**Kick-off: 400 W AC servo motor**

Builders of small automation axes need a compact, fast-responding motor for our existing drives. Please design a permanent-magnet AC servo motor with built-in encoder and two fixed leads. We plan 100,000 a year. No brake is wanted.

**Performance**
- 400 W: 1.3 N m continuous at 3,000 r/min; 3.8 N m peak; 5,000 r/min maximum.
- The drive gives 200 V three-phase, 2.6 A rms continuous and 11 A at the crest.
- Incremental encoder, 20 bits a turn, on 5 V with RS-485 serial output.
- Rotor inertia at most 0.35 kg cm².
- While running, the shaft carries 245 N radially at the middle of its extension, and 98 N axially either way.

**Interfaces**
- Flange 60 mm square, pilot 50 h7 and 3 mm high, four 4.5 mm holes on a 70 mm circle. Customers fit M4 socket screws from the motor's side.
- Shaft 14 h6, tip 30 mm from the mounting face, 5 mm parallel key, M5 thread in the end.
- Leads end in Mini-Universal MATE-N-LOK plugs: four-way for power and earth, six-way for the encoder.

**Room and mass, without the free leads**
- At most 115 mm behind the mounting face.
- Labels aside, the motor stays within the flange's square, except on the side where the leads leave. There it may reach 48 mm from the axis.
- At most 1.4 kg.

**Environment**
- Continuous duty on a metal plate in air of 40 °C, with the winding within thermal class B (130 °C).
- IP65, except at the shaft's passage and the plugs.

Our works and regular suppliers cover winding, varnishing and potting, presswork, machining, casting, forging, extrusion, plastics and rubber, heat treatment, plating, electronics assembly, and standard bearings, magnets and fasteners.

## Design

## What the drive and the shaft ask

Torque and current fix the motor constant: 1.3 N m / 2.6 A = 0.5 N m/A. At the crest, 11 A / √2 × 0.5 gives 3.9 N m before saturation, so the 3.8 N m peak has little to spare. At 5,000 r/min the line voltage induced is √3 × 0.5/3 × 524 = 151 V, which leaves room under 200 V for the winding's own drop.

The bearings' centres lie 64.5 mm apart, and the radial load acts 27 mm ahead of the front one. The front bearing carries 245 × 91.5/64.5 = 348 N and the rear one 103 N.

## Choices that fix the layout

| Question | Chosen | Alternative, and why it loses |
|---|---|---|
| Rotor diameter | 31.2 mm, surface magnets | 38 mm, shortened for equal torque: magnets and core grow from 0.22 to 0.33 kg cm²; with 0.08 for the rest, 0.41 exceeds 0.35 |
| Stator | Twelve teeth, each wound alone | One-piece core, needle-wound: a 2 mm needle lane leaves room for two wire layers at the tooth's tip, where the open tooth takes three |
| Body | Extrusion between cast ends | Cast body: 1.5° of draft over 66 mm takes 1.7 mm from a 2 mm wall |
| Housing metal | Aluminium, about 0.23 kg | Steel adds about 0.44 kg and breaks the 1.4 kg limit |
| Encoder | Optical, through a glass disc | On-axis magnetic chips commonly resolve 14 to 17 bits |
| Fixed bearing | Rear, beside the disc | Front: an 80 K rise shifts the disc by 64.5 × 11×10⁻⁶ × 80 = 0.06 mm |

## Filling a 56 mm bore with torque

Twelve teeth face eight poles. Each tooth carries 62 turns of 0.55 mm wire; four coils in series make a phase, and the phases meet in a star. With a 32 mm bore, a 39.2 mm stack and a winding factor of 0.84, skew included, 1.3 N m needs a gap field of 1.3 / (3/√2 × 248 × 0.84 × 0.032 × 0.0392 × 2.6) = 0.90 T. Magnets 2.9 mm thick at the crown, across 0.6 mm to the teeth, can supply that. The running gap over the glass wrap is 0.4 mm.

Cogging repeats every 360/24 = 15°, so the two magnet rows stand 7.5° apart. One rotor sheet serves both: its tab lies half the skew off a pole, and the second pack is turned over.

At 5,000 r/min a 3.8 g magnet pulls with 0.0038 × 0.0139 × 524² = 14.5 N. The wrap holds that even without the glue: eight magnets stretch it with 8 × 14.5 / (2π) = 18 N, or 5 MPa over 0.2 × 19.5 mm, and glass tape bears hundreds.

## Getting the heat out

Hot, a phase has about 2.6 Ω, so copper loses 3 × 2.6² × 2.6 = 53 W. Coils, connection board and joints are cast in filled epoxy inside the body. Polyester film 0.2 mm thick insulates the slots and suits class B.

The body is shrunk on with 0.06 to 0.1 mm of interference. Aluminium outgrows steel by 56 × 11×10⁻⁶ × 90 = 0.055 mm at 110 °C, which leaves the loosest pairing 0.005 mm. Its grip under 3.8 N m is to be tested hot; the resin's lug in the body's window also keys the stator. The thinnest wall over the stator is 1.8 mm; its stress is estimated at 135 MPa, against a minimum yield of 170 MPa. Rings are therefore gauged and paired with bodies.

## Holding shaft and code disc

The front 6202 floats against a 60 N wave washer. A 98 N forward pull exceeds that, so a retainer clamps the rear 6000's outer ring. Rearward, the 6000 takes 98 + 60 = 158 N. Its equivalent load is about 0.56 × 103 + 1.6 × 158 = 310 N, and (4,600/310)³ million turns is about 18,000 h at 3,000 r/min. Bending at the front bearing is 32 × 245 × 27 / (π × 15³) = 20 MPa. With 6 MPa of shear at peak torque, and both tripled for notches, that makes 67 MPa, against about 250 MPa of fatigue strength for C45. Both bearings are C3, since press fits and a warm rotor take up clearance.

The hub slips onto the shaft's stub, so no press works through the bearings. The disc has 512 lines, and the controller divides each by 2,048: 1,048,576 counts. The disc is centred by its track to 0.002 mm on the turning shaft, then bonded.

## Keeping water out and earth in

Each end register carries a 1 mm O-ring with 0.75 mm between groove root and bore, a 25% squeeze. Gaskets 1 mm thick close to 0.8 under the cover and power cap. Each lead passes a grommet with a crimped brass ring, too large for the hole in its cap.

The power phases drop through a bush in the body's wall onto the connection board. The earth core ends in a lug on bare metal. The body is anodised before machining, so its bare ends also earth flange and bracket. The encoder's cores plug into the main board.

The corners are scalloped to 19.6 mm from the axis. That leaves 5.15 mm from the mounting hole's centre, against an M4 head's 3.5 mm radius.

## Pieces at 100,000 a year

| Pieces | Material | Process and what it asks |
|---|---|---|
| Body | 6063-T6 | Extruded, anodised, bored; one section throughout |
| Flange, rear bracket | A380 | Die-cast with draft and 0.5 mm stock, then machined |
| Stator sheets | M270-35A, 0.35 mm | Progressive die, interlocked |
| Rotor sheets | M400-50A, 0.5 mm | Progressive die, interlocked |
| Shaft | C45 | Turned, milled, seal track hardened, seats ground |
| Encoder hub | 6061-T6 | Turned, D-shaped pocket milled |
| Retainer | DC01 | Stamped, collars drawn and tapped, zinc plated |
| Balance plates | C260 | Stamped, bore sized |
| Crimp rings | C260 | Sawn tube |
| Insulators, cover, caps | PBT-GF30 V0 | Moulded; draft and even walls |
| Optics holder | PBT-GF30 | Moulded |
| Slot liners | PET film | Die-cut, folded hot |
| Grommets, cover gasket | NBR | Grommets moulded, gasket die-cut |
| Lead bush, power cap gasket | Silicone | Bush moulded, gasket die-cut |
| Three circuit boards | FR4 | Etched and assembled |

Bearings, seal, O-rings, magnets, wire, resin, wrap, disc, lamp, plugs, key, dowels and screws are bought.

## Assembly and service

1. Insulate and wind each tooth, close the ring, and solder the connection board on.
2. Shrink the body over it, connect the power lead, and cast the resin.
3. Build and balance the rotor; press the front bearing on.
4. Lock the rear bearing in its bracket and fit the bracket; guide the rotor in, then fit the flange.
5. Fit detector, hub, disc, optics holder and main board.
6. Fit the cover with its lead, close the power cap, and push on the plug housings.
7. Calibrate against a master encoder and store the commutation offset.

The encoder opens with four screws. The potted winding cannot be repaired.

## Verdict on the brief

| Target | Verdict |
|---|---|
| 1.3 N m at 3,000 r/min, 2.6 A | To be tested; estimate 1.37 N m |
| 3.8 N m peak at 11 A crest | To be tested; estimate 3.87 N m, a thin margin |
| 5,000 r/min on 200 V | To be tested; estimate 176 V |
| 20 bits; 5 V, RS-485 | Resolution met; link to be tested |
| Inertia 0.35 kg cm² | Met: magnets 0.12, core 0.10, rest 0.08, together 0.30 |
| 245 N radial, 98 N axial | Met by calculation; the rear bearing sets the life, and the retainer's grip, 400 N against 98 − 60 = 38 N, is to be tested |
| Flange, shaft, plugs | Met: 60 mm square, pilot 50 h7 × 3 mm, four 4.5 mm holes on 70 mm; 14 h6, tip at 30 mm, 5 mm key, M5; four-way and six-way plugs |
| 115 mm long | Met: 102.1 mm over the screw heads |
| 60 mm square; 48 mm on the lead side | Met: 60 mm, and 43 mm over the power cap |
| 1.4 kg | Met: about 1.2 kg |
| Class B in air of 40 °C | To be tested; estimates are 115 °C winding, 100 °C frame |
| IP65 | To be tested |
| 100,000 a year | Missed with hand-folded liners |

Four weak spots stay open:
- **Liners:** 2.4 million a year at an estimated 2.7 minutes each is 108,000 hours. Folding must move onto the winding line.
- **Nitrile seal:** it runs near its temperature limit and relies on the flange being the coolest part. It must change to fluorocarbon rubber (FKM).
- **Accuracy:** it is coarser than resolution. Centring within 0.002 mm on a 13.2 mm track radius can still mean 25 counts. The brief sets no accuracy, so the buyer must say whether that will do; if not, calibration must store a correction for it too.
- **Detector chip:** it is our own, and its pin-out is still provisional. It must be fixed before the detector board is released.

design.py (build123d, millimetres) builds the pieces and their assembly, and ends with product, the parts list, where each made piece names the folder of its shop programs. Its other words: bodies: what moves as one, the first standing still; joins: how the copies of a body hold; joints: a tree, each at 0 in the pose drawn; after: joints that move first; flexible: thin and springy; cables: drawn only; order: each copy with the way it comes from, and how far; show: about six seconds of the product at work; stands: false if it is held, hung or bolted down; mounted: what a wall, door or bench holds; along: threaded on before the wire is fixed; in_place: wound, tied or threaded where it sits; yearly: how many are made in a year; spec: the ratings, loads, sizes and flows of such a product; drives: what moves each axis; tools: tool points with their payload; harnesses: wires and cables with their ends, holds and runs, cut to length; tolerances: datums, sizes and fits that matter, by piece. Part 1 of 2:

FILE: design.py
"""AC servo motor, 400 W, 60 mm flange, with a 20-bit optical encoder and two fixed leads."""
import math

from build123d import *


# ---- Frame
SQUARE = 60
AXIS_HEIGHT = SQUARE / 2
FLANK = 19.6  # from the axis to the flank of a corner scallop
SCALLOP_R = 5
LOBE_R = 3
SCREW_CIRCLE = 62
SCREW_ANGLE = 31  # frame screws, seen from behind; the cover screws take the other four lobes
NOTCH_W = 6.4  # round a screw head
NOTCH_FLOOR = NOTCH_W - 0.2
M3_CLEAR = 3.4
M25_CLEAR = 2.9
LEAD_IN = 0.4
EDGE_BREAK = 0.3
STOCK = 0.5  # on the machined faces of the castings
CAST_DRAFT = 1.5
CORE_DRAFT = 4
CAST_R = 0.6
MOULD_DRAFT = 1
WALL = 2  # cover and power cap

# ---- Front flange
FLANGE_T = 6.5
FLANGE_PAD = 1.5  # on its back, with the body's outline
FLANGE_NOTCH = 3.8
FLANGE_R = 5
BOLT_CIRCLE = 70
BOLT_HOLE = 4.5
PILOT_D = 50  # h7, 60 mm servo flange
PILOT_H = 3
PILOT_CHAMFER = 0.7
RECESS_D = 28
RECESS_DEPTH = 4
SHAFT_HOLE = 18
SEAL_LIP = 0.8
SEAL = (15, 21, 3)  # bore, outside, width
SEAL_OVERSIZE = 0.2  # of its rubber case
FRONT_BEARING = (15, 35, 11, 21.4)  # 6202: bore, outside, width, over the inner ring
BALL_SHARE = 0.3  # a ball's size, of a bearing's outside less its bore
WAVE_WASHER = (29, 34.6, 0.4, 1.7)  # bore, outside, sheet, working height (3.2 free)
FRONT_BOSS_D = 39.6
FRONT_BOSS_END = 16.5
FLANGE_POCKET = (20.4, 23.4, 1)  # radii and station of its floor
RIB_W = 2
SPIGOT_D = 55.98  # end registers
SPIGOT_BORE = 50.4
SPIGOT_L = 3.6
O_RING = (54, 1)
O_GROOVE = (54.5, 1, 1.5)  # root (h9), distance from the face, width
O_RAMP = (57, 1.1)  # the body's lead-ins, wider than the ring stands: mouth, length

# ---- Body
BODY_L = 66
BORE = 56
LAND_D = 55  # the stator's shoulder
LAND_L = 2
LAND_RAMP = 2
FLUTES = 8  # in each of the four bands
FLUTE_FIRST = 12
FLUTE_PITCH = 0.6
FLUTE_R = 0.8
FLUTE_DEPTH = 0.04
WINDOW = (13, 3.6)  # for the lead bush: across, along
BUSH = (1.2, 0.4, 1)  # depth in the window, rim's overhang, rim's height
BUSH_OVERSIZE = 0.2
EARTH_Y = 9.7  # beside the top's middle, where the wall is thicker
EARTH_WALL = SQUARE / 2 - math.sqrt(BORE ** 2 / 4 - EARTH_Y ** 2)
EARTH_SPOT = (7, 0.1)  # bare metal under the lug
EARTH_RELIEF = EARTH_SPOT[0] + 0.4  # in the power cap's gasket
LUG_T = 0.8
LOCK_WASHER = (3.6, 6.2, 0.8)  # DIN 127 B, pressed flat
FRAME_THREAD = 8
FRAME_DRILLED = 10

# ---- Rear bracket
BRACKET_T = 4.5
BRACKET_NOTCH = 1  # the frame screws' seats lie so far under the cover's
PLATFORM_D = 45  # the encoder's seat and pilot
PLATFORM_H = 8
REAR_BEARING = (10, 26, 8, 15.1)  # 6000
REAR_SHOULDER = 1.5
REAR_HOLE = 22
REAR_BOSS_D = 31.4
BEARING_PROUD = 0.2  # so that the retainer grips the narrowest ring too
BRACKET_WEB = 4  # under the platform
BRACKET_RIM = 2.5  # outside it
RETAINER = (22.4, 30, 1.5)  # bore, outside, sheet
RETAINER_SPAN = 34
RETAINER_COLLAR = (4.5, 1.3)  # drawn out round each thread
COLLAR_POCKET = (5.3, 2.4)
BOSS_D = 7.6  # round an M3 screw
HEAD_BORE = 6
HEAD_DEPTH = 3.2

# ---- Stator: twelve segments, each wound alone, keyed into a ring and cast in resin
TEETH = 12
STATOR_D = BORE + 0.08  # shrink fit
STATOR_BORE = 32
STATOR_SHEET = 0.35
STATOR_SHEETS = 112
STACK = STATOR_SHEET * STATOR_SHEETS
HALF_PITCH = 180 / TEETH
TOOTH_W = 4.2
TOOTH_TIP = 16.9  # from the axis to the back of the tooth's shoe
TOOTH_ROOT = 25
SLOT_MOUTH = 2.6
SLOT_R = 0.4
YOKE_KEY = (27, 0.9)  # half-round, between segments: radius, size
INTERLOCK = (1.2, 0.2)  # half-sheared studs that lock each sheet into the next: size, height
STATOR_LOCKS = [(18.2, 0), (23.8, 0)]
PEG = (25.8, 1.25, 2)  # an insulator's peg, pressed in behind the tooth where the flux parts: radius, size, depth
PEG_HOLE = 1.2
LINER_T = 0.2
LINER_PLAY = 0.05  # from the slot's middle
LINER_LIP = 2
SADDLE_H = 2
SADDLE_R = 0.5
LINER_OVER = SADDLE_H - SADDLE_R
INNER_CHEEK = (0.8, 7, 3.6)  # thick, wide, high
OUTER_CHEEK = (1.6, 11.6, 5.5)
POST = (0.7, 5)  # a coil's square terminal post: over its corners, length
POST_SEAT = 0.65  # only the corners bite
POST_NOTCH = (2.2, 1.5)  # in the outer cheek, round each post: wide, deep
POST_DEPTH = 2
POST_FLOOR = OUTER_CHEEK[2] - POST_NOTCH[1]
POSTS = [(TOOTH_ROOT + OUTER_CHEEK[0] / 2, side * 2.2) for side in (1, -1)]
POST_HOLE = 1
COIL_LAYERS = (13, 12, 13, 11, 8, 5)  # turns in each
COIL_WIRE = 0.59  # over the enamel
COIL_BUILD = COIL_WIRE * (1 + (len(COIL_LAYERS) - 1) * math.sqrt(3) / 2)
LINK_BOARD = (33.5, 55, 1)  # bore, outside, thickness
LEAD_CORE_D = 1.35  # AWG20
PHASE_PADS = [(x, 19.7) for x in (-4.4, 0, 4.4)]  # U, V, W
RESIN_FRONT = (4.1, 7)  # over the stack, at the bore and at the body
RESIN_REAR = 8.3

# ---- Shaft and rotor: 8 poles in two rows
SHAFT_D = 14  # h6
SHAFT_OUT = 30
KEY = (5, 22.5)  # DIN 6885 B
KEYWAY_W = KEY[0] - 0.03  # P9
KEYWAY_L = 25
KEYWAY_DEPTH = 3
KEY_ANGLE = 200
CENTRE_HOLE = 6  # 60 degrees, for the grinder's centre
END_THREAD = (5, 10, 13)  # size, tapped, drilled
HUB_THREAD = (3, 7, 9)
SHOULDER_BREAK = 0.1  # the shoulder lies in the plane of the mounting face, IEC 60072-1
FRONT_JOURNAL_D = FRONT_BEARING[0] + 0.01  # k5
REAR_JOURNAL_D = REAR_BEARING[0] + 0.01  # k5
COLLAR_D = 19
CORE_BORE = 16
CORE_SEAT_D = CORE_BORE + 0.04  # press fit
CORE_KEYWAY = (3, 1)  # wide, deep
CORE_TAB = (2.9, 0.7)
ROTOR_LOCKS = (20.5, 4)  # circle, number
NECK_D = 13
STUB_BORE = 8
STUB_D = STUB_BORE - 0.02  # the hub slips on, so that no press works through the bearings
STUB_L = 5.4
TANG = (6.5, 2.5, 1.5)  # the stub's D-shaped end, which turns the hub: size, axis to flat, length
JOURNAL_SHORT = 0.3  # so that the hub grips the inner ring
POLES = 8
CORE_D = 25
ROTOR_SHEET = 0.5
ROW_SHEETS = 39
ROW_L = ROTOR_SHEET * ROW_SHEETS
SKEW = 7.5
MAGNET_RIB = (0.8, 0.5)  # wide, high
MAGNET_CROWN = 2.9
MAGNET_EDGE = 2.2
WRAP_D = 31.2
BALANCE_PLATE = (28, 2)
BALANCE_HOLES = (22, 2)  # circle, size

# ---- Encoder; heights stand on the bracket's platform
DISC = (12, 32, 1)  # bore, outside, glass
DISC_H = 2.3
TRACK_R = 13.2
HUB_FLANGE = (18, 1.5)
HUB_PILOT_D = DISC[0] - 0.2  # room to centre the disc by its track
HUB_L = 7.5
HUB_WEB = 2
HUB_BORE_L = STUB_L - TANG[2]
HUB_POCKET = (7.2, TANG[1] + 0.1, 1.5)  # for the stub's D-shaped end: size, axis to flat, corner radius
HOLDER_H = 9
HOLDER_D = 48.4
HOLDER_BORE = PLATFORM_D + 0.1
HOLDER_SKIRT = 1.5
HOLDER_POST_D = 5.6
HOLDER_SCREWS = [(19.6 * math.cos(math.radians(a)), 19.6 * math.sin(math.radians(a))) for a in (70, 205, 335)]  # it fits one way only
LAMP_ARM = (20, 1.5)  # wide, thick
LAMP_TUBE = (8.2, 4.5)
LAMP = (4.7, 5, 5.4, 0.4, 2.54)  # TO-46: can, height over the lens, rim, rim's height, lead pitch
LAMP_LENS = (4.2, 1.2)  # across, high
LAMP_LIFT = 0.2  # it is soldered over a shim, so that its metal can stands clear of the pads
LAMP_LEAD = 0.45
LAMP_HOLE = 0.7
DETECTOR_BOARD = (30, 9.8, 22, 0.8)  # wide, inner edge, outer radius, thick
DETECTOR_SCREWS = [(side * 9.2, -16.6) for side in (-1, 1)]
DOWELS = [(side * 12.6, -12.6) for side in (-1, 1)]  # over two ribs; they put the detector on the disc's tracks
DOWEL = (2.5, 6)  # ISO 2338 m6
DOWEL_SEAT_D = DOWEL[0] - 0.02  # press fit
DOWEL_SEAT = (3, 2.3, 3.6)  # reamed depth, drill, drilled depth
DOWEL_HOLE = (2.55, 2.8)  # in the board: one round, one slotted to this length
MAIN_BOARD = (7, 48, 1)
BOARD_HOLES = (2.2, 2.7)  # for M2 and M2.5
DETECTOR_SIGNALS = ["CW", "CV", "CU", "INDEX", "SIN_N", "SIN", "COS", "COS_N"]  # along the pin strip, ahead of its supply
STRIP = (len(DETECTOR_SIGNALS) + 2, 1.27, 19.2)  # pins, pitch, radius
STRIP_PIN = (0.4, 5.5, 2.3)  # size, mating length, tail
STRIP_BODY = (2.1, 1)  # wide, high
SOCKET_H = 4.6
STRIP_HOLE = 0.65

# ---- Encoder cover and cable cap
COVER_L = 20.5
COVER_BORE = 54.8
COVER_PAD = 0.7  # under its screws
COVER_NOTCH = 3.8
GASKET_T = 1
GASKET_SET = 0.8  # squeezed
COVER_GASKET = (49, 57.4)
HOOD_W = 28
HOOD_SLOPE = 30  # of the face that the cable leaves
HOOD_SEAT_SLOPE = 15  # of the seam under the cap
HOOD_CABLE = 11.7  # from the front, along the seam
HOOD_TOP = 7  # from the seam, along the cable
HOOD_RIDGE = 5.6  # behind the cable
HOOD_ROOF = 1.6
HOOD_SCREWS = [(0, -8.2), (0, 8.2)]
HOOD_PILOT = (1.9, 6.6)  # blind; drilled, as no slide draws at a slant
HOOD_RIB = 4.4
HOOD_BOSS = (2.5, 4.6)
HOOD_FEET = [(x, y) for x in (-6.1, 8.4) for _, y in HOOD_SCREWS]
HOOD_FOOT_D = 1.8
ENCODER_CABLE_D = 6.2
CABLE_GRIP = 0.5  # a grommet's bore is so much under its cable

# ---- Power cap
CAP_FRONT = 13  # from its screws
CAP_BACK = 21
CAP_W = 32
CAP_TOP_W = 27
CAP_H = 13
CAP_SHOULDER = 6.2
CAP_SLOPE_L = 9
CAP_SPAN = 25
CAP_BOSS_D = 8
CAP_FOOT_W = 4.6  # limits the gasket's squeeze
POWER_CABLE_D = 6.8
POWER_CABLE_H = 5.5
ARCH_W = 8.6
GROMMET_COLLAR = (10.8, 2.15, 1.7)  # wide, thick, from the face
COLLAR_SLOT = 1.8  # it squeezes the collar
CAP_RIB = 1.2
CRIMP_RING = (8.5, 9.5, 3)
SLEEVE_L = 3.5

# ---- Plugs (Mini-Universal MATE-N-LOK) and labels
PLUG_PITCH = 4.14
PLUG_BODY = (9.8, 13)
PLUG_SILO = (3.6, 10.7)
PLUG_CAVITY = 2.8
RATING_LABEL = (18, 23.5)
WARNING_LABEL = (21, 11.5)
FILM = 0.1

# ---- Stations along x; the mounting face is at 0
X_BODY = -FLANGE_T - FLANGE_PAD
X_BRACKET = X_BODY - BODY_L
X_COVER = X_BRACKET - BRACKET_T
X_PLATFORM = X_BRACKET - PLATFORM_H
X_SEAL = PILOT_H - RECESS_DEPTH - SEAL_LIP
X_WASHER = X_SEAL - SEAL[2]
X_FRONT_BEARING = X_WASHER - WAVE_WASHER[3]
X_COLLAR = X_FRONT_BEARING - FRONT_BEARING[2]
X_STACK = -22.6
X_CORE_SEAT = X_STACK + BALANCE_PLATE[1]
X_NECK = X_STACK - 2 * ROW_L - BALANCE_PLATE[1] - 1
X_LINK_BOARD = X_STACK - STACK - OUTER_CHEEK[2]
X_HUB = X_PLATFORM + REAR_SHOULDER
X_REAR_BEARING = X_HUB + REAR_BEARING[2]
X_STUB = X_HUB + JOURNAL_SHORT
X_TAIL = X_STUB - STUB_L
X_TANG = X_TAIL + TANG[2]
X_MAIN_BOARD = X_PLATFORM - HOLDER_H
X_CAP = X_COVER + CAP_BACK
X_WINDOW = X_LINK_BOARD - LINK_BOARD[2] - 0.7  # in line with the cores that lie on the board
X_EARTH = -64.7
X_WARNING = -39

FOOT = (Align.CENTER, Align.CENTER, Align.MIN)
HANG = (Align.CENTER, Align.CENTER, Align.MAX)
PITCH = {2: 0.4, 2.5: 0.45, 3: 0.5, 5: 0.8}


def tan(degrees):
    return math.tan(math.radians(degrees))


def polar(radius, degrees):
    return radius * math.cos(math.radians(degrees)), radius * math.sin(math.radians(degrees))


# Where the encoder cable crosses the cap's seam: x runs forward, z out along the cable. SEAM lies in that frame.
HOOD_RUN, HOOD_RISE = polar(1, HOOD_SLOPE)
HOOD = Plane((0, SQUARE / 2 + polar(HOOD_CABLE, HOOD_SEAT_SLOPE)[1], polar(HOOD_CABLE, HOOD_SEAT_SLOPE)[0]),
             x_dir=(0, -HOOD_RISE, -HOOD_RUN), z_dir=(0, HOOD_RUN, -HOOD_RISE))
SEAM = Plane.XY.rotated((0, HOOD_SEAT_SLOPE - HOOD_SLOPE, 0))


# ---- Shared sketches and features
def half_section(points, rounded=(), radius=1):
    """A sketch of (radius, z) points to revolve; the corners listed in rounded get a fillet."""
    with BuildSketch() as section:
        with BuildLine():
            Polyline(*points, close=True)
        make_face()
        if rounded:
            fillet([section.vertices().sort_by_distance(corner)[0] for corner in rounded], radius)
    return Plane.XZ * section.sketch


def ring(bore, outside):
    with BuildSketch() as sketch:
        Circle(outside / 2)
        Circle(bore / 2, mode=Mode.SUBTRACT)
    return sketch.sketch


def frame_outline(inset=0):
    """The square with scalloped corners that body, bracket and cover share."""
    with BuildSketch() as outline:
        Rectangle(SQUARE - 2 * inset, SQUARE - 2 * inset)
        with GridLocations(SQUARE, SQUARE, 2, 2):
            side = SQUARE - 2 * (FLANK - inset)
            RectangleRounded(side, side, SCALLOP_R + inset, mode=Mode.SUBTRACT)
        fillet([v for v in outline.vertices() if max(abs(v.X), abs(v.Y)) > SQUARE / 2 - 1], LOBE_R - inset)
    return outline.sketch


def open_notch(width, depth, draft):
    """A drafted pocket on z = 0, round about the origin and open toward +x."""
    with BuildPart() as notch:
        with BuildSketch():
            with Locations((width, 0)):
                SlotCenterToCenter(2 * width, width)
        with BuildSketch(Plane.XY.offset(depth)):
            with Locations((width, 0)):
                SlotCenterToCenter(2 * width, width + 2 * depth * tan(draft))
        loft()
    return notch.part


def blind_thread(size, tapped, drilled):
    """A tapped hole with its pilot and drill point, from z = 0 downward."""
    core = (size - PITCH[size]) / 2
    with BuildPart() as hole:
        revolve(half_section([(0, 0), (size / 2, 0), (size / 2, -tapped), (core, -tapped), (core, -drilled), (0, -drilled - core * tan(20))]), Axis.Z)
    return hole.part


def register_cut(face):
    """What the lathe takes off round an end register that hangs below z = face."""
    root, gap, width = O_GROOVE
    r, end = SPIGOT_D / 2, face - SPIGOT_L
    return half_section([(SQUARE, face), (r, face), (r, face - gap), (root / 2, face - gap), (root / 2, face - gap - width), (r, face - gap - width),
                         (r, end + EDGE_BREAK), (r - 2 * EDGE_BREAK, end - EDGE_BREAK), (SQUARE, end - EDGE_BREAK)])


# ---- Housing
def flange_casting():
    parting, joint, spigot_end = -FLANGE_T, X_BODY - STOCK, X_BODY - SPIGOT_L
    inner, outer, floor = FLANGE_POCKET
    lean = tan(CORE_DRAFT)
    pilot, spigot = PILOT_D / 2 + STOCK, BORE / 2 + STOCK
    recess, hole, seat = RECESS_D / 2 - STOCK, SHAFT_HOLE / 2 - STOCK, (FRONT_BEARING[1] - STOCK) / 2
    recess_floor = (recess - RECESS_DEPTH * lean, PILOT_H - RECESS_DEPTH + STOCK)
    seat_floor = (seat - STOCK, X_WASHER - STOCK)
    with BuildPart() as casting:
        with BuildSketch(Plane.XY.offset(parting)):
            RectangleRounded(SQUARE, SQUARE, FLANGE_R)
        extrude(amount=FLANGE_T + STOCK, taper=CAST_DRAFT)
        loft([Pos(0, 0, parting) * frame_outline(), Pos(0, 0, joint) * frame_outline((parting - joint) * lean)])
        Cylinder(pilot, SQUARE, mode=Mode.SUBTRACT)
        # pilot, bearing boss and register, with a pocket between the last two
        revolve(half_section([(hole, recess_floor[1]), recess_floor, (recess, PILOT_H), (pilot, PILOT_H), (pilot + PILOT_H * lean, STOCK), (spigot, STOCK),
                              (spigot + SPIGOT_L * lean, joint), (spigot, spigot_end), (SPIGOT_BORE / 2, spigot_end), (outer, -floor), (inner, -floor),
                              (FRONT_BOSS_D / 2, -FRONT_BOSS_END), (seat, -FRONT_BOSS_END), seat_floor, (hole + STOCK, seat_floor[1])],
                             rounded=[recess_floor, seat_floor, (outer, -floor), (inner, -floor)]), Axis.Z)
        # ribs across the pocket
        with BuildSketch(Plane.XY.offset(-floor)):
            with PolarLocations((FRONT_BOSS_D + SPIGOT_BORE) / 4, 8):
                Rectangle((SPIGOT_BORE - FRONT_BOSS_D) / 2 + 1, RIB_W + 2 * FLANGE_T * lean)
        extrude(amount=-FLANGE_T, taper=CORE_DRAFT)
        fillet(casting.edges(Select.NEW), CAST_R)
        with Locations((0, 0, parting)), PolarLocations(BOLT_CIRCLE / 2, 4, 45):
            Cone((BOLT_HOLE - STOCK) / 2, BOLT_HOLE / 2 - 1.5 * STOCK, FLANGE_T + STOCK, align=FOOT, mode=Mode.SUBTRACT)
        notch = open_notch(NOTCH_FLOOR, FLANGE_NOTCH + STOCK, CORE_DRAFT)
        with PolarLocations(0, 4), Locations(Location((*polar(SCREW_CIRCLE / 2, -SCREW_ANGLE), -FLANGE_NOTCH))):
            add(notch, mode=Mode.SUBTRACT)
    return casting.part


def flange_bore():
    """Seal seat and bearing seat, from the boss's end forward."""
    seat, seal = FRONT_BEARING[1] / 2, SEAL[1] / 2
    return [(seat + LEAD_IN, -FRONT_BOSS_END), (seat, LEAD_IN - FRONT_BOSS_END), (seat, X_WASHER), (seal + LEAD_IN, X_WASHER), (seal, X_WASHER + LEAD_IN),
            (seal, X_SEAL), (SHAFT_HOLE / 2, X_SEAL)]


def make_front_flange():
    pilot, recess, hole, floor = PILOT_D / 2, RECESS_D / 2, SHAFT_HOLE / 2, PILOT_H - RECESS_DEPTH
    with BuildPart() as flange:
        add(flange_casting())
        revolve(half_section([(SQUARE, 0), (pilot, 0), (pilot, PILOT_H - PILOT_CHAMFER), (pilot - PILOT_CHAMFER, PILOT_H), (SQUARE, PILOT_H)]), Axis.Z, mode=Mode.SUBTRACT)
        mounting_face = flange.faces().filter_by(Plane.XY).sort_by(lambda face: abs(face.center().Z))[0]
        chamfer(mounting_face.outer_wire().edges(), EDGE_BREAK)
        revolve(register_cut(X_BODY), Axis.Z, mode=Mode.SUBTRACT)
        revolve(half_section([(0, -FRONT_BOSS_END), *flange_bore(), (hole, floor - EDGE_BREAK), (hole + EDGE_BREAK, floor), (recess, floor),
                              (recess, PILOT_H - LEAD_IN), (recess + LEAD_IN, PILOT_H), (0, PILOT_H)]), Axis.Z, mode=Mode.SUBTRACT)
        with PolarLocations(BOLT_CIRCLE / 2, 4, 45):
            CounterSinkHole(BOLT_HOLE / 2, BOLT_HOLE / 2 + EDGE_BREAK, counter_sink_angle=90)
        with PolarLocations(SCREW_CIRCLE / 2, 4, -SCREW_ANGLE):
            Hole(M3_CLEAR / 2)
    return flange.part


def body_outline():
    """The extruded outside, with two bands of flutes on each side face."""
    with BuildSketch() as outline:
        add(frame_outline())
        with PolarLocations(SQUARE / 2, 2):
            with Locations([(FLUTE_R - FLUTE_DEPTH, side * (FLUTE_FIRST + k * FLUTE_PITCH)) for side in (-1, 1) for k in range(FLUTES)]):
                Circle(FLUTE_R, mode=Mode.SUBTRACT)
    return outline.sketch


def body_bore():
    """From the rear end forward: register and stator seat, shoulder, front register."""
    r, shoulder = BORE / 2, X_BODY - X_STACK
    mouth, ramp = O_RAMP
    return [(mouth / 2, BODY_L), (r, BODY_L - ramp), (r, shoulder), (LAND_D / 2, shoulder), (LAND_D / 2, shoulder - LAND_L),
            (r, shoulder - LAND_L - LAND_RAMP), (r, ramp), (mouth / 2, 0)]


def make_body():
    with BuildPart() as body:
        extrude(body_outline(), BODY_L)
        revolve(half_section([(0, BODY_L), *body_bore(), (0, 0)]), Axis.Z, mode=Mode.SUBTRACT)
        thread = blind_thread(3, FRAME_THREAD, FRAME_DRILLED)
        with PolarLocations(SCREW_CIRCLE / 2, 4, SCREW_ANGLE), Locations(Pos(0, 0, BODY_L), Rot(180, 0, 0)):
            add(thread, mode=Mode.SUBTRACT)
        # window for the lead bush, and the threads of power cap and earth screw
        with BuildSketch(Plane.XZ):
            with Locations((0, X_BODY - X_WINDOW)):
                SlotOverall(*WINDOW)
            with Locations((0, X_BODY - X_CAP)), GridLocations(CAP_SPAN, 0, 2, 1):
                Circle(2.5 / 2)
            with Locations((-EARTH_Y, X_BODY - X_EARTH)):
                Circle(3 / 2)
        extrude(amount=-SQUARE, mode=Mode.SUBTRACT)
        with BuildSketch(Plane.XZ.offset(-SQUARE / 2)):
            with Locations((-EARTH_Y, X_BODY - X_EARTH)):
                Circle(EARTH_SPOT[0] / 2)
        extrude(amount=EARTH_SPOT[1], mode=Mode.SUBTRACT)
        top = body.faces().sort_by(Axis.Y)[-1]
        chamfer(top.inner_wires().sort_by(SortBy.LENGTH)[-1].edges(), EDGE_BREAK)
    return body.part


REAR_SEAT = PLATFORM_H - REAR_SHOULDER
REAR_BOSS_END = REAR_SEAT - REAR_BEARING[2] + BEARING_PROUD


def bracket_casting():
    lean = tan(CORE_DRAFT)
    back, top, boss_end = BRACKET_T + STOCK, PLATFORM_H + STOCK, REAR_BOSS_END - STOCK
    floor, ledge = PLATFORM_H - BRACKET_WEB, BRACKET_T - BRACKET_RIM
    platform, spigot, seat, hole = PLATFORM_D / 2 + STOCK, BORE / 2 + STOCK, (REAR_BEARING[1] - STOCK) / 2, REAR_HOLE / 2 - STOCK
    pocket = [(SPIGOT_BORE / 2 - (SPIGOT_L + ledge) * lean, ledge), (PLATFORM_D / 2, ledge), (PLATFORM_D / 2 - floor + ledge, floor),
              (REAR_BOSS_D / 2 + (floor - boss_end) * lean, floor)]
    with BuildPart() as casting:
        loft([Pos(0, 0, -STOCK) * frame_outline(), Pos(0, 0, back) * frame_outline((back + STOCK) * tan(CAST_DRAFT))])
        Cylinder(BORE / 2, SQUARE, mode=Mode.SUBTRACT)
        revolve(half_section([(hole - STOCK / 2, top), (platform, top), (platform + (top - back) * lean, back), (spigot, back), (spigot + SPIGOT_L * lean, -STOCK),
                              (spigot, -SPIGOT_L), (SPIGOT_BORE / 2, -SPIGOT_L), *pocket, (REAR_BOSS_D / 2, boss_end), (seat, boss_end),
                              (seat - STOCK, REAR_SEAT - STOCK), (hole, REAR_SEAT - STOCK)], rounded=[pocket[0], pocket[3]]), Axis.Z)
        # ribs, and bosses for the retainer
        with BuildSketch(Plane.XY.offset(floor)):
            with PolarLocations((REAR_BOSS_D + SPIGOT_BORE) / 4, 4, 45):
                Rectangle((SPIGOT_BORE - REAR_BOSS_D) / 2 + 2, RIB_W + STOCK)
        extrude(amount=STOCK - floor, taper=CORE_DRAFT)
        fillet(casting.edges(Select.NEW), CAST_R)
        with Locations((0, 0, boss_end)), GridLocations(RETAINER_SPAN, 0, 2, 1):
            Cone(BOSS_D / 2, BOSS_D / 2 + (floor - boss_end) * lean, floor - boss_end, align=FOOT)
            Cone(COLLAR_POCKET[0] / 2, COLLAR_POCKET[0] / 2 - COLLAR_POCKET[1] * lean, COLLAR_POCKET[1], align=FOOT, mode=Mode.SUBTRACT)
        notch = open_notch(NOTCH_FLOOR, BRACKET_NOTCH + STOCK, CORE_DRAFT)
        with PolarLocations(0, 4), Locations([Location((*polar(SCREW_CIRCLE / 2, SCREW_ANGLE), BRACKET_T - BRACKET_NOTCH), turn) for turn in (0, 90)]):
            add(notch, mode=Mode.SUBTRACT)
    return casting.part


def bracket_bore():
    """From the faced bosses rearward through the bearing seat."""
    seat = REAR_BEARING[1] / 2
    return [(PLATFORM_D / 2, REAR_BOSS_END), (seat + LEAD_IN, REAR_BOSS_END), (seat, REAR_BOSS_END + LEAD_IN), (seat, REAR_SEAT), (REAR_HOLE / 2, REAR_SEAT)]


def make_rear_bracket():
    platform = PLATFORM_D / 2
    with BuildPart() as bracket:
        add(bracket_casting())
        revolve(register_cut(0), Axis.Z, mode=Mode.SUBTRACT)
        revolve(half_section([(0, -SPIGOT_L), (platform, -SPIGOT_L), *bracket_bore(), (REAR_HOLE / 2, PLATFORM_H), (platform - LEAD_IN, PLATFORM_H),
                              (platform, PLATFORM_H - LEAD_IN), (platform, BRACKET_T), (SQUARE, BRACKET_T), (SQUARE, 2 * PLATFORM_H), (0, 2 * PLATFORM_H)]),
                Axis.Z, mode=Mode.SUBTRACT)
        with PolarLocations(SCREW_CIRCLE / 2, 4, SCREW_ANGLE):
            Hole(M3_CLEAR / 2)
        with PolarLocations(SCREW_CIRCLE / 2, 4, -SCREW_ANGLE):
            Hole(3 / 2)
        with Locations((0, 0, PLATFORM_H)), GridLocations(RETAINER_SPAN, 0, 2, 1):
            CounterBoreHole(M3_CLEAR / 2, HEAD_BORE / 2, HEAD_DEPTH)
        with Locations((0, 0, PLATFORM_H)), Locations(DOWELS):
            Hole(DOWEL_SEAT_D / 2, DOWEL_SEAT[0])
            Hole(DOWEL_SEAT[1] / 2, DOWEL_SEAT[2])
        with Locations(HOLDER_SCREWS):
            Hole(2.5 / 2)
        with Locations(DETECTOR_SCREWS):
            Hole(2 / 2)
    return bracket.part


def retainer_outline():
    with BuildSketch() as outline:
        Circle(RETAINER[1] / 2)
        SlotCenterToCenter(RETAINER_SPAN, BOSS_D)
        fillet([v for v in outline.vertices() if abs(v.Y) > 1 and abs(v.X) < RETAINER[1] / 2], 2)
    return outline.sketch


def make_bearing_retainer():
    """Its screws draw the lobes down on their bosses, with 400 N on the ring; drawn flat"""
    with BuildPart() as retainer:
        extrude(retainer_outline(), RETAINER[2])
        Hole(RETAINER[0] / 2)
        with GridLocations(RETAINER_SPAN, 0, 2, 1):
            Cylinder(RETAINER_COLLAR[0] / 2, RETAINER_COLLAR[1], align=HANG)
            Hole(3 / 2)
    return retainer.part


# ---- Stator
def lamination(outline, sheet, locks, last):
    """A sheet with a stud above and a pit below at each lock. The last of a pack is pierced there, so that the packs part in the die."""
    size, high = INTERLOCK
    with BuildPart() as punched:
        extrude(outline, sheet)
        with Locations(locks):
            Cylinder(size / 2, sheet if last else high, align=FOOT, mode=Mode.SUBTRACT)
            if not last:
                with Locations((0, 0, sheet)):
                    Cylinder(size / 2, high, align=FOOT)
    return punched.part


def segment_outline():
    """One tooth along +x with its share of the yoke, which has a key on one side and a groove on the other."""
    mouth, inside = SLOT_MOUTH / 2 / polar(1, HALF_PITCH)[0], STATOR_BORE / 2 - 1
    half = [(inside, inside * tan(HALF_PITCH) - mouth), (TOOTH_TIP, TOOTH_TIP * tan(HALF_PITCH) - mouth), (TOOTH_TIP, TOOTH_W / 2),
            (TOOTH_ROOT, TOOTH_W / 2), (TOOTH_ROOT, TOOTH_ROOT * tan(HALF_PITCH)), polar(SQUARE, HALF_PITCH)]
    with BuildSketch() as outline:
        Polygon(*[(x, -y) for x, y in half], *reversed(half), align=None)
        fillet(outline.vertices().group_by(lambda v: round(abs(v.Y), 3))[0], SLOT_R)
        add(ring(STATOR_BORE, STATOR_D), mode=Mode.INTERSECT)
        for side, mode in ((1, Mode.ADD), (-1, Mode.SUBTRACT)):
            with Locations(polar(YOKE_KEY[0], side * HALF_PITCH)):
                Circle(YOKE_KEY[1] / 2, mode=mode)
        with Locations((PEG[0], 0)):
            Circle(PEG_HOLE / 2, mode=Mode.SUBTRACT)
    return outline.sketch


def make_stator_lamination():
    return lamination(segment_outline(), STATOR_SHEET, STATOR_LOCKS, last=False)


def make_stator_end_lamination():
    return lamination(segment_outline(), STATOR_SHEET, STATOR_LOCKS, last=True)


def beside_middle(x, gap):
    """The point at x along a tooth that stands so far from the middle of the slot."""
    return x, x * tan(HALF_PITCH) - gap / polar(1, HALF_PITCH)[0]


def liner_line(inset=0):
    """The film's outside round one coil side, or with an inset its inside: flap, shoe, flank, yoke, and a lip under the flap."""
    tip, root, flank = TOOTH_TIP + inset, TOOTH_ROOT - inset, TOOTH_W / 2 + inset
    flap, lip = LINER_PLAY + inset, 2 * LINER_PLAY + LINER_T + inset
    return [beside_middle(TOOTH_ROOT - LINER_T, flap), beside_middle(tip, flap), (tip, flank), (root, flank), beside_middle(root, lip),
            beside_middle(TOOTH_ROOT - LINER_LIP, lip)]


def make_slot_liner():
    """Flap and lip are held open while the tooth is wound; shut, they close the slot's mouth and part the phases."""
    outer, inner = liner_line(), liner_line(LINER_T)
    with BuildPart() as liner:
        with BuildSketch(Plane.XY.offset(-LINER_OVER)):
            with BuildLine():
                FilletPolyline(*outer, radius=SLOT_R)
                FilletPolyline(*inner, radius=SLOT_R - LINER_T)
                Line(outer[0], inner[0])
                Line(outer[-1], inner[-1])
            make_face()
        extrude(amount=STACK + 2 * LINER_OVER)
    return liner.part


def cheeks():
    with BuildPart() as walls:
        for middle, (thick, wide, high) in ((TOOTH_TIP - INNER_CHEEK[0] / 2, INNER_CHEEK), (TOOTH_ROOT + OUTER_CHEEK[0] / 2, OUTER_CHEEK)):
            with BuildSketch():
                with Locations((middle, 0)):
                    Rectangle(thick, wide)
            extrude(amount=high, taper=0.6)
    return walls.part


def make_tooth_insulator():
    """It stands on either end of a tooth along +x: a saddle between two cheeks, a peg, and seats for two terminal posts."""
    with BuildPart() as insulator:
        with Locations(((TOOTH_TIP + TOOTH_ROOT) / 2, 0)):
            Box(TOOTH_ROOT - TOOTH_TIP + INNER_CHEEK[0], TOOTH_W, SADDLE_H, align=FOOT)
        fillet(insulator.edges().filter_by(Axis.X).group_by(Axis.Z)[-1], SADDLE_R)
        add(cheeks())
        with Locations((0, 0, POST_FLOOR)), Locations(POSTS):
            Box(2 * OUTER_CHEEK[0], *POST_NOTCH, align=FOOT, mode=Mode.SUBTRACT)
            Hole(POST_SEAT / 2, POST_DEPTH)
        with BuildSketch():
            with Locations((PEG[0], 0)):
                Circle(PEG[1] / 2)
        extrude(amount=-PEG[2])
        chamfer(insulator.edges().group_by(Axis.Z)[0], 0.3)
    return insulator.part


def make_terminal_post():
    with BuildPart() as post:
        with BuildSketch():
            RegularPolygon(POST[0] / 2, 4, rotation=45)
        extrude(amount=POST[1])
        chamfer(post.edges().filter_by(Plane.XY), 0.2)
    return post.part


COIL_FLANK = TOOTH_W / 2 + LINER_T


def first_turn():
    with BuildSketch(Plane.YZ.offset(TOOTH_TIP + LINER_T)) as turn:
        with Locations((0, STACK / 2)):
            RectangleRounded(2 * COIL_FLANK, STACK + 2 * SADDLE_H, SADDLE_R)
    return turn.sketch.wire()


def coil_crest(x, sunk=0):
    return x, min(beside_middle(x, LINER_PLAY + LINER_T)[1], COIL_FLANK + COIL_BUILD) - sunk


def make_coil():
    """62 turns in six nested layers round a tooth along +x, each end wrapped twice round its post; drawn as one solid"""
    first, last, rows = TOOTH_TIP + LINER_T, TOOTH_ROOT - LINER_T, COIL_LAYERS[0]
    step, path = (last - first) / rows, first_turn()
    with BuildPart() as coil:
        with BuildSketch(Plane.XY.offset(STACK / 2)):
            with BuildLine():
                Polyline(coil_crest(first, step / 3), (first, COIL_FLANK), (last, COIL_FLANK), coil_crest(last, step / 3))
                for x in (first + row * step for row in range(rows)):
                    ThreePointArc(coil_crest(x, step / 3), coil_crest(x + step / 2, step / 20), coil_crest(x + step, step / 3))
            make_face()
        sweep(path=path)
        with Locations((0, 0, STACK + POST_FLOOR)), Locations(POSTS):
            Cylinder(POST[0] / 2 + COIL_WIRE, 2 * COIL_WIRE, align=FOOT)
            with Locations(Location((0, 0, COIL_WIRE), (0, -90, 0))):
                Cylinder(COIL_WIRE / 2, OUTER_CHEEK[0], align=FOOT)
            Cylinder(POST[0] / 2, 2 * COIL_WIRE, align=FOOT, mode=Mode.SUBTRACT)
    return coil.part


def make_connection_board():
    with BuildPart() as board:
        with BuildSketch():
            add(ring(*LINK_BOARD[:2]))
            with PolarLocations(0, TEETH), Locations(POSTS):
                Circle(POST_HOLE / 2, mode=Mode.SUBTRACT)
            with Locations(PHASE_PADS):
                Circle(POST_HOLE / 2, mode=Mode.SUBTRACT)
        extrude(amount=LINK_BOARD[2])
    return board.part


def wound_tooth():
    """The room that a coil takes in the resin, with its cheeks and posts."""
    top, path, walls = COIL_FLANK + COIL_BUILD, first_turn(), cheeks()
    knee = TOOTH_TIP + (top - coil_crest(TOOTH_TIP)[1]) / tan(HALF_PITCH)
    first, last = TOOTH_TIP - LINER_T, TOOTH_ROOT + LINER_T
    with BuildPart() as room:
        with BuildSketch(Plane.XY.offset(STACK / 2)):
            Polygon((first, TOOTH_W / 2), (last, TOOTH_W / 2), (last, top), (knee, top), coil_crest(first), align=None)
        sweep(path=path)
        with Locations(Pos(0, 0, STACK), Rot(180, 0, 0)):
            add(walls)
        with Locations((0, 0, STACK + POST_FLOOR)), Locations(POSTS):
            Cylinder(POST[0] / 2 + COIL_WIRE, POST_NOTCH[1], align=FOOT)
            Cylinder(POST[0] / 2, POST[1] - POST_DEPTH, align=FOOT)
    return room.part


def make_stator_resin():
    """Cast in the body under vacuum, round a mandrel. It buries coils, board and joints, and its lug in the window keys the stator."""
    bore, outside, land, window = STATOR_BORE / 2, BORE / 2, LAND_D / 2, X_STACK - X_WINDOW
    tooth = wound_tooth()
    with BuildPart() as resin:
        revolve(half_section([(bore, 0), (bore, -RESIN_FRONT[0]), (outside, -RESIN_FRONT[1]), (outside, -LAND_L - LAND_RAMP), (land, -LAND_L), (land, 0)]), Axis.Z)
        extrude(Pos(0, 0, STACK) * ring(STATOR_BORE, BORE), RESIN_REAR)
        # strips in the slots' mouths
        with BuildSketch():
            with PolarLocations(TOOTH_TIP, TEETH, HALF_PITCH):
                Rectangle(SLOT_MOUTH, SLOT_MOUTH)
            RegularPolygon(TOOTH_TIP, TEETH, major_radius=False, rotation=HALF_PITCH, mode=Mode.INTERSECT)
            Circle(bore, mode=Mode.SUBTRACT)
        extrude(amount=STACK)
        with BuildSketch(Plane.XZ.offset(BUSH[0] - SQUARE / 2)):
            with Locations((0, window)):
                SlotOverall(*WINDOW)
            Rectangle(SQUARE, 2 * (STACK + RESIN_REAR), mode=Mode.INTERSECT)
        extrude(amount=WALL)
        # the resin between the wires and round the liners is left out
        with BuildSketch(Plane.XY.offset(-SADDLE_H)):
            RegularPolygon(TOOTH_ROOT + LINER_PLAY, TEETH, major_radius=False, rotation=HALF_PITCH)
            RegularPolygon(TOOTH_TIP - LINER_PLAY, TEETH, major_radius=False, rotation=HALF_PITCH, mode=Mode.SUBTRACT)
        extrude(amount=STACK + 2 * SADDLE_H, mode=Mode.SUBTRACT)
        with PolarLocations(0, TEETH):
            add(tooth, mode=Mode.SUBTRACT)
        extrude(Pos(0, 0, X_STACK - X_LINK_BOARD) * ring(*LINK_BOARD[:2]), LINK_BOARD[2], mode=Mode.SUBTRACT)
        with Locations([Location((x, y, window), (-90, 0, 0)) for x, y in PHASE_PADS]):
            Cylinder(LEAD_CORE_D / 2 + 0.1, SQUARE / 4, align=FOOT, mode=Mode.SUBTRACT)
        with Locations(Location((-EARTH_Y, SQUARE / 2, X_STACK - X_EARTH), (90, 0, 0))):
            Cylinder(3 / 2, EARTH_WALL + LEAD_IN, align=FOOT, mode=Mode.SUBTRACT)
    return resin.part


def make_lead_bush():
    """It holds the three cores off the window's edges, and dams the resin."""
    depth, over, high = BUSH
    with BuildPart() as bush:
        with BuildSketch():
            SlotOverall(*[size + 2 * over for size in WINDOW])
        extrude(amount=high)
        with BuildSketch():
            SlotOverall(*[size + BUSH_OVERSIZE for size in WINDOW])
        extrude(amount=-depth)
        chamfer(bush.edges().group_by(Axis.Z)[0], LEAD_IN)
        with Locations([(x, 0) for x, _ in PHASE_PADS]):
            Hole(LEAD_CORE_D / 2)
    return bush.part


# ---- Rotor
def shaft_front():
    """From the tip to the collar: output end, shoulder, seal track and front journal."""
    out, journal, collar = SHAFT_D / 2, FRONT_JOURNAL_D / 2, COLLAR_D / 2
    return [(out - 0.5, SHAFT_OUT), (out, SHAFT_OUT - 0.5), (out, 0), (journal - SHOULDER_BREAK, 0), (journal, -SHOULDER_BREAK), (journal, X_COLLAR),
            (collar - LEAD_IN, X_COLLAR), (collar, X_COLLAR - LEAD_IN)]


def shaft_rear():
    """From the tail to the collar: tang, hub seat, rear journal, neck and core seat, each with its lead-in."""
    points = []
    for d, start, end in ((TANG[0], X_TAIL, X_TANG), (STUB_D, X_TANG, X_STUB), (REAR_JOURNAL_D, X_STUB, X_REAR_BEARING),
                          (NECK_D, X_REAR_BEARING, X_NECK), (CORE_SEAT_D, X_NECK, X_CORE_SEAT)):
        points += [(d / 2 - LEAD_IN, start), (d / 2, start + LEAD_IN), (d / 2, end)]
    return points + [(COLLAR_D / 2, X_CORE_SEAT)]


def make_shaft():
    with BuildPart() as shaft:
        revolve(half_section([(0, SHAFT_OUT), *shaft_front(), *reversed(shaft_rear()), (0, X_TAIL)]), Axis.Z)
        with BuildSketch(Plane.YZ.offset(SHAFT_D / 2 - KEYWAY_DEPTH)):
            with Locations((0, SHAFT_OUT)):
                SlotOverall(2 * KEYWAY_L, KEYWAY_W, rotation=90)
        extrude(amount=KEYWAY_DEPTH, mode=Mode.SUBTRACT)
        with BuildSketch(Plane.YZ.offset(CORE_BORE / 2 - CORE_KEYWAY[1])):
            with Locations((0, X_NECK)):
                SlotCenterToCenter(2 * (X_STACK - X_NECK), CORE_KEYWAY[0], rotation=90)
        extrude(amount=KEYWAY_DEPTH, mode=Mode.SUBTRACT)
        with BuildSketch(Plane.YZ.offset(TANG[1])):
            with Locations((0, X_TAIL)):
                Rectangle(TANG[0], 2 * TANG[2])
        extrude(amount=KEYWAY_DEPTH, mode=Mode.SUBTRACT)
        with Locations((0, 0, SHAFT_OUT)):
            add(blind_thread(*END_THREAD), mode=Mode.SUBTRACT)
            Cone(0, CENTRE_HOLE / 2, CENTRE_HOLE / 2 / tan(30), align=HANG, mode=Mode.SUBTRACT)
        add(Pos(0, 0, X_TAIL) * Rot(180, 0, 0) * blind_thread(*HUB_THREAD), mode=Mode.SUBTRACT)
    return shaft.part


def make_key():
    with BuildPart() as key:
        with Locations((SHAFT_D / 2 - KEYWAY_DEPTH + KEY[0] / 2, 0)):
            Box(KEY[0], KEY[0], KEY[1], align=HANG)
        chamfer(key.edges(), 0.3)
    return key.part


def core_outline():
    """The tab lies half the skew off a pole, so that the second pack, turned over, stands the whole skew from the first."""
    with BuildSketch() as outline:
        add(ring(CORE_BORE, CORE_D))
        with PolarLocations(CORE_D / 2, POLES, 180 / POLES + SKEW / 2):
            RectangleRounded(2 * MAGNET_RIB[1], MAGNET_RIB[0], 0.25)
        with Locations((CORE_BORE / 2, 0)):
            RectangleRounded(2 * CORE_TAB[1], CORE_TAB[0], 0.25)
    return outline.sketch


CORE_LOCKS = [polar(ROTOR_LOCKS[0] / 2, SKEW / 2 + k * 360 / ROTOR_LOCKS[1]) for k in range(ROTOR_LOCKS[1])]


def make_rotor_lamination():
    return lamination(core_outline(), ROTOR_SHEET, CORE_LOCKS, last=False)


def make_rotor_end_lamination():
    return lamination(core_outline(), ROTOR_SHEET, CORE_LOCKS, last=True)


def make_magnet():
    r = CORE_D / 2
    half = 180 / POLES - math.degrees((MAGNET_RIB[0] / 2 + 0.1) / r)
    with BuildPart() as magnet:
        with BuildSketch():
            with BuildLine():
                ThreePointArc(polar(r, -half), (r, 0), polar(r, half))
                ThreePointArc(polar(r + MAGNET_EDGE, -half), (r + MAGNET_CROWN, 0), polar(r + MAGNET_EDGE, half))
                for side in (-half, half):
                    Line(polar(r, side), polar(r + MAGNET_EDGE, side))
            make_face()
        extrude(amount=ROW_L)
    return magnet.part


def make_magnet_wrap():
    with BuildPart() as wrap:
        extrude(ring(CORE_D + 2 * MAGNET_CROWN, WRAP_D), 2 * ROW_L)
    return wrap.part


def make_balance_plate():
    with BuildPart() as plate:
        extrude(ring(CORE_BORE, BALANCE_PLATE[0]), BALANCE_PLATE[1])
        with PolarLocations(BALANCE_HOLES[0] / 2, POLES):
            Hole(BALANCE_HOLES[1] / 2)  # they take the balancing putty
    return plate.part


# ---- Bearings and seals
def make_inner_ring(bearing):
    bore, outside, width, over = bearing
    with BuildPart() as inner:
        extrude(ring(bore, over), width)
        chamfer(inner.edges().filter_by(GeomType.CIRCLE).group_by(SortBy.RADIUS)[0], 0.3)
        with Locations((0, 0, width / 2)):
            Torus((bore + outside) / 4, BALL_SHARE * (outside - bore) / 2 + 0.05, mode=Mode.SUBTRACT)  # raceway
    return inner.part


def make_outer_ring(bearing):
    """Outer ring, seals and balls as one"""
    bore, outside, width, over = bearing
    with BuildPart() as outer:
        extrude(ring(over + 0.5, outside), width)
        chamfer(outer.edges().filter_by(GeomType.CIRCLE).group_by(SortBy.RADIUS)[-1], 0.3)
        with Locations((0, 0, width / 2)), PolarLocations((bore + outside) / 4, 8, 22.5):
            Sphere(BALL_SHARE * (outside - bore) / 2)
    return outer.part


def make_wave_washer():
    bore, outside, sheet, high = WAVE_WASHER
    wave = (high - sheet) / 2
    rims = [Edge.make_spline([(*polar(d / 2, a), wave + polar(wave, 3 * a)[0]) for a in range(0, 360, 10)], periodic=True) for d in (bore, outside)]
    with BuildPart() as washer:
        extrude(Face.make_surface_from_curves(*rims), amount=sheet, dir=(0, 0, 1))
    return washer.part


def make_shaft_seal():
    r, outer, width = SEAL[0] / 2, (SEAL[1] + SEAL_OVERSIZE) / 2, SEAL[2]
    with BuildPart() as seal:
        revolve(half_section([(r + 0.7, 0), (outer - 0.3, 0), (outer, 0.3), (outer, width), (outer - 0.9, width), (outer - 0.9, 1), (r + 1.3, 1),
                              (r + 0.7, width - 0.2), (r - 0.1, width - 0.8)]), Axis.Z)
    return seal.part


def make_o_ring():
    with BuildPart() as o_ring:
        Torus(sum(O_RING) / 2, O_RING[1] / 2)
    return o_ring.part


# ---- Encoder
HUB_SEAT = REAR_SHOULDER + DISC_H


def make_encoder_hub():
    """Its bore centres it on the stub, the pocket's flat clocks it, and its screw draws its nose against the rear bearing's inner ring."""
    flange, back, bore = HUB_FLANGE[0] / 2, HUB_SEAT - HUB_FLANGE[1], STUB_BORE / 2
    size, flat, corner = HUB_POCKET
    with BuildPart() as hub:
        revolve(half_section([(bore + LEAD_IN, 0), (NECK_D / 2, 0), (NECK_D / 2, back), (flange, back), (flange, HUB_SEAT), (HUB_PILOT_D / 2, HUB_SEAT),
                              (HUB_PILOT_D / 2, HUB_L - LEAD_IN), (HUB_PILOT_D / 2 - LEAD_IN, HUB_L), (M3_CLEAR / 2, HUB_L), (M3_CLEAR / 2, HUB_BORE_L),
                              (bore, HUB_BORE_L), (bore, LEAD_IN)]), Axis.Z)
        with BuildSketch() as pocket:
            Circle(size / 2)
            with Locations((flat + size / 2, 0)):
                Rectangle(size, size, mode=Mode.SUBTRACT)
            fillet(pocket.vertices().group_by(Axis.X)[-1], corner)
        extrude(amount=HUB_L - HUB_WEB, mode=Mode.SUBTRACT)
    return hub.part


def make_code_disc():
    with BuildPart() as disc:
        extrude(ring(*DISC[:2]), DISC[2])
    return disc.part


def make_optics_holder():
    lean, bore, rim = tan(0.6), HOLDER_BORE / 2, HOLDER_D / 2
    with BuildPart() as holder:
        # dust ring, whose skirt centres on the platform
        revolve(half_section([(bore - HOLDER_H * lean, HOLDER_H), (rim, HOLDER_H), (rim - (HOLDER_H + HOLDER_SKIRT) * lean, -HOLDER_SKIRT),
                              (bore + LEAD_IN, -HOLDER_SKIRT), (bore, LEAD_IN - HOLDER_SKIRT)]), Axis.Z)
        # posts, each tied to the ring
        with Locations([Location((x, y), math.degrees(math.atan2(y, x))) for x, y in HOLDER_SCREWS]) as posts:
            Cone(HOLDER_POST_D / 2 - HOLDER_H * lean, HOLDER_POST_D / 2, HOLDER_H, align=FOOT)
        with BuildSketch(Plane.XY.offset(HOLDER_H)):
            with Locations(posts.locations), Locations((HOLDER_POST_D / 2, 0)):
                Rectangle(LAMP_ARM[1], HOLDER_POST_D - WALL)
        extrude(amount=-HOLDER_H, taper=0.6)
        # arm with the lamp's seat
        with BuildSketch(Plane.XY.offset(HOLDER_H)):
            with Locations((0, -rim)):
                RectangleRounded(LAMP_ARM[0], 2 * (rim - TRACK_R) + LAMP_TUBE[0] + 1, 4)
            Circle(rim - 1, mode=Mode.INTERSECT)
            with Locations((0, -STRIP[2])):
                RectangleRounded(STRIP[0] * STRIP[1] + 1, STRIP_BODY[0] + 0.8, 0.6, mode=Mode.SUBTRACT)
        extrude(amount=-LAMP_ARM[1])
        with Locations((0, -TRACK_R, HOLDER_H)):
            Cone(LAMP_TUBE[0] / 2 - LAMP_TUBE[1] * lean, LAMP_TUBE[0] / 2, LAMP_TUBE[1], align=HANG)
        add(holder_pins(), mode=Mode.SUBTRACT)
    return holder.part

def holder_pins():
    """The holder's screw holes and lamp seat."""
    lean = tan(0.6)
    with BuildPart() as pins:
        with Locations(HOLDER_SCREWS):
            Cone(M25_CLEAR / 2, M25_CLEAR / 2 + HOLDER_H * lean, HOLDER_H, align=FOOT)
        with Locations((0, -TRACK_R, HOLDER_H)):
            Cone(LAMP[0] / 2 + 0.1, LAMP[0] / 2 + 0.2, LAMP_TUBE[1], align=HANG)
            Cone(LAMP[2] / 2 + 0.1, LAMP[2] / 2 + 0.3, LAMP_LIFT + LAMP[3] + 0.2, align=HANG)
    return pins.part


def detector_outline():
    wide, edge, radius, _ = DETECTOR_BOARD
    with BuildSketch() as outline:
        with Locations((0, -edge)):
            Rectangle(wide, radius, align=(Align.CENTER, Align.MAX))
        Circle(radius, mode=Mode.INTERSECT)
    return outline.sketch


def make_detector_board():
    with BuildPart() as board:
        extrude(detector_outline(), DETECTOR_BOARD[3])
        with Locations(DETECTOR_SCREWS):
            Hole(BOARD_HOLES[0] / 2)
        with Locations(DOWELS[0]):
            Hole(DOWEL_HOLE[0] / 2)
        with BuildSketch():
            with Locations(DOWELS[1]):
                SlotOverall(*reversed(DOWEL_HOLE))
        extrude(amount=DETECTOR_BOARD[3], mode=Mode.SUBTRACT)
    return board.part


def make_dowel():
    with BuildPart() as dowel:
        Cylinder(DOWEL[0] / 2, DOWEL[1], align=FOOT)
        chamfer(dowel.edges().filter_by(GeomType.CIRCLE), DOWEL[0] / 10)
    return dowel.part


def make_encoder_board():
    with BuildPart() as board:
        extrude(ring(*MAIN_BOARD[:2]), MAIN_BOARD[2])
        with Locations(HOLDER_SCREWS):
            Hole(BOARD_HOLES[1] / 2)
        with Locations((0, -STRIP[2])), GridLocations(STRIP[1], 0, STRIP[0], 1):
            Hole(STRIP_HOLE / 2)
        with Locations((0, -TRACK_R)), GridLocations(LAMP[4], 0, 2, 1):
            Hole(LAMP_HOLE / 2)
    return board.part


def make_pin_strip():
    """It hangs under the encoder board."""
    size, mating, tail = STRIP_PIN
    with BuildPart() as strip:
        Box(STRIP[0] * STRIP[1], *STRIP_BODY, align=HANG)
        with Locations((0, 0, tail)), GridLocations(STRIP[1], 0, STRIP[0], 1):
            Cylinder(size / 2, tail + STRIP_BODY[1] + mating, align=HANG)
    return strip.part


def make_pin_socket():
    with BuildPart() as socket:
        with Locations((0, 0, SOCKET_H)):
            Box(STRIP[0] * STRIP[1] + 0.4, STRIP_BODY[0], SOCKET_H - 0.3, align=HANG)
            with GridLocations(STRIP[1], 0, STRIP[0], 1):
                Hole(STRIP_PIN[0] / 2, SOCKET_H - 1)
        with GridLocations(STRIP[1], 0, STRIP[0], 1):
            Box(STRIP_PIN[0] + 0.1, 1.4, 0.3, align=FOOT)  # solder foot
    return socket.part


def make_lamp():
    body, high, rim, rim_high, pitch = LAMP
    with BuildPart() as lamp:
        with BuildSketch(Plane.XZ):
            with BuildLine():
                Polyline((0, high), (0, 0), (body / 2, 0), (body / 2, high - LAMP_LENS[1]), (LAMP_LENS[0] / 2, high - LAMP_LENS[1]))
                TangentArc((0, high), (LAMP_LENS[0] / 2, high - LAMP_LENS[1]), tangent=(1, 0))
            make_face()
        revolve(axis=Axis.Z)
        Cylinder(rim / 2, rim_high, align=FOOT)
        with GridLocations(pitch, 0, 2, 1):
            Cylinder(LAMP_LEAD / 2, MAIN_BOARD[2] + 0.8, align=HANG)
    return lamp.part


# ---- Cover, caps and their seals
def hood_plan(front, back):
    """The hood's outline between two places along x; it narrows with the cover's draft."""
    narrow = HOOD_W / 2 - COVER_L * tan(MOULD_DRAFT)
    with BuildSketch() as plan:
        Polygon((back, -narrow), (front, -HOOD_W / 2), (front, HOOD_W / 2), (back, narrow), align=None)
    return plan.sketch


def cover_room():
    """The inside of the cover, which bulges in at each screw to keep a seat for the gasket."""
    depth = COVER_L - WALL
    lean = depth * tan(MOULD_DRAFT)
    with BuildPart() as room:
        Cone(COVER_BORE / 2, COVER_BORE / 2 - lean, depth, align=FOOT)
        fillet(room.edges().sort_by(Axis.Z)[-1], 1)
        with PolarLocations(SCREW_CIRCLE / 2, 4, SCREW_ANGLE):
            Cone(NOTCH_W / 2 + 1.5, NOTCH_W / 2 + 1.5 + lean, depth, align=FOOT, mode=Mode.SUBTRACT)
        with PolarLocations(SCREW_CIRCLE / 2, 4, -SCREW_ANGLE):
            Cone(NOTCH_W / 2 + 1.1, NOTCH_W / 2 + 1.1 + lean, depth, align=FOOT, mode=Mode.SUBTRACT)
    return room.part


def hood_window():
    """What the slide forms in the hood: a window that passes the lead's plug, and a pocket outside each screw's rib."""
    top, rib = Plane.XZ.offset(-SQUARE / 2 - HOOD_TOP), HOOD_SCREWS[1][1]
    inner, outer = rib + HOOD_RIB / 2, HOOD_W / 2 - WALL
    with BuildPart() as window:
        with BuildSketch(top):
            with Locations((0, COVER_L / 2)):
                RectangleRounded(2 * rib - HOOD_RIB, COVER_L - 2 * WALL - 0.2, 1)
        extrude(amount=2 * HOOD_TOP, taper=0.6)
        with BuildSketch(top):
            with Locations((0, COVER_L - WALL)), GridLocations(inner + outer, 0, 2, 1):
                RectangleRounded(outer - inner, COVER_L - 3 * WALL, 0.5, align=(Align.CENTER, Align.MAX))
        extrude(amount=HOOD_TOP + 1, taper=0.6)
    return window.part


def cover_pins():
    """The cover's four screw holes."""
    length = COVER_L + COVER_PAD
    with BuildPart() as pins:
        with PolarLocations(SCREW_CIRCLE / 2, 4, -SCREW_ANGLE):
            Cone(M3_CLEAR / 2 + length * tan(0.6), M3_CLEAR / 2, length, align=FOOT)
    return pins.part


def cover_notches():
    """Room for the heads of the bracket's screws, and cored holes in the lobes behind them."""
    notch = open_notch(NOTCH_FLOOR, COVER_NOTCH, 3)
    with BuildPart() as notches:
        with PolarLocations(0, 4), Locations([Location((*polar(SCREW_CIRCLE / 2, SCREW_ANGLE), COVER_NOTCH), (180, 0, turn)) for turn in (0, -90)]):
            add(notch)
        with Locations((0, 0, COVER_NOTCH)), PolarLocations(SCREW_CIRCLE / 2 - 0.7, 4, SCREW_ANGLE):
            Cone(2.1, 1.9, COVER_L - WALL - COVER_NOTCH, align=FOOT)
    return notches.part


def cover_moulding():
    lean, top = COVER_L * tan(MOULD_DRAFT), SQUARE / 2
    with BuildPart() as hood:
        with BuildSketch(Plane.YZ):
            Polygon((top - WALL, 0), (top, 0), (top + COVER_L * tan(HOOD_SEAT_SLOPE), COVER_L), (top - WALL, COVER_L), align=None)
        extrude(amount=HOOD_W, both=True)
        with BuildSketch(Plane.XZ):
            Trapezoid(HOOD_W, COVER_L, 90 - MOULD_DRAFT, align=(Align.CENTER, Align.MIN))
        extrude(amount=-SQUARE, mode=Mode.INTERSECT)
    with BuildPart() as cover:
        loft([frame_outline(), Pos(0, 0, COVER_L) * frame_outline(lean)])
        chamfer(cover.edges().group_by(Axis.Z)[-1], 0.3)
        add(hood.part)
        with Locations((0, 0, COVER_L)), PolarLocations(SCREW_CIRCLE / 2, 4, -SCREW_ANGLE):
            Cylinder(2.7, COVER_PAD, align=FOOT)
        # recess for the gasket
        with BuildSketch():
            Circle(COVER_GASKET[1] / 2 + 0.2)
            with PolarLocations(SCREW_CIRCLE / 2, 4, -SCREW_ANGLE):
                Circle(NOTCH_W / 2 - 0.4, mode=Mode.SUBTRACT)
        extrude(amount=GASKET_SET, mode=Mode.SUBTRACT)
        for hollow in (cover_room(), cover_pins(), cover_notches(), hood_window()):
            add(hollow, mode=Mode.SUBTRACT)
    return cover.part


def make_encoder_cover():
    with BuildPart() as cover:
        add(cover_moulding())
        with Locations(HOOD.offset(1)), Locations(HOOD_SCREWS):
            Cylinder(HOOD_PILOT[0] / 2, HOOD_PILOT[1] + 1, align=HANG, mode=Mode.SUBTRACT)
    return cover.part


def make_cover_gasket():
    with BuildPart() as gasket:
        with BuildSketch():
            add(ring(*COVER_GASKET))
            for angle in (SCREW_ANGLE, -SCREW_ANGLE):
                with PolarLocations(SCREW_CIRCLE / 2, 4, angle):
                    Circle(NOTCH_W / 2 - 0.3, mode=Mode.SUBTRACT)
        extrude(amount=GASKET_T)
    return gasket.part
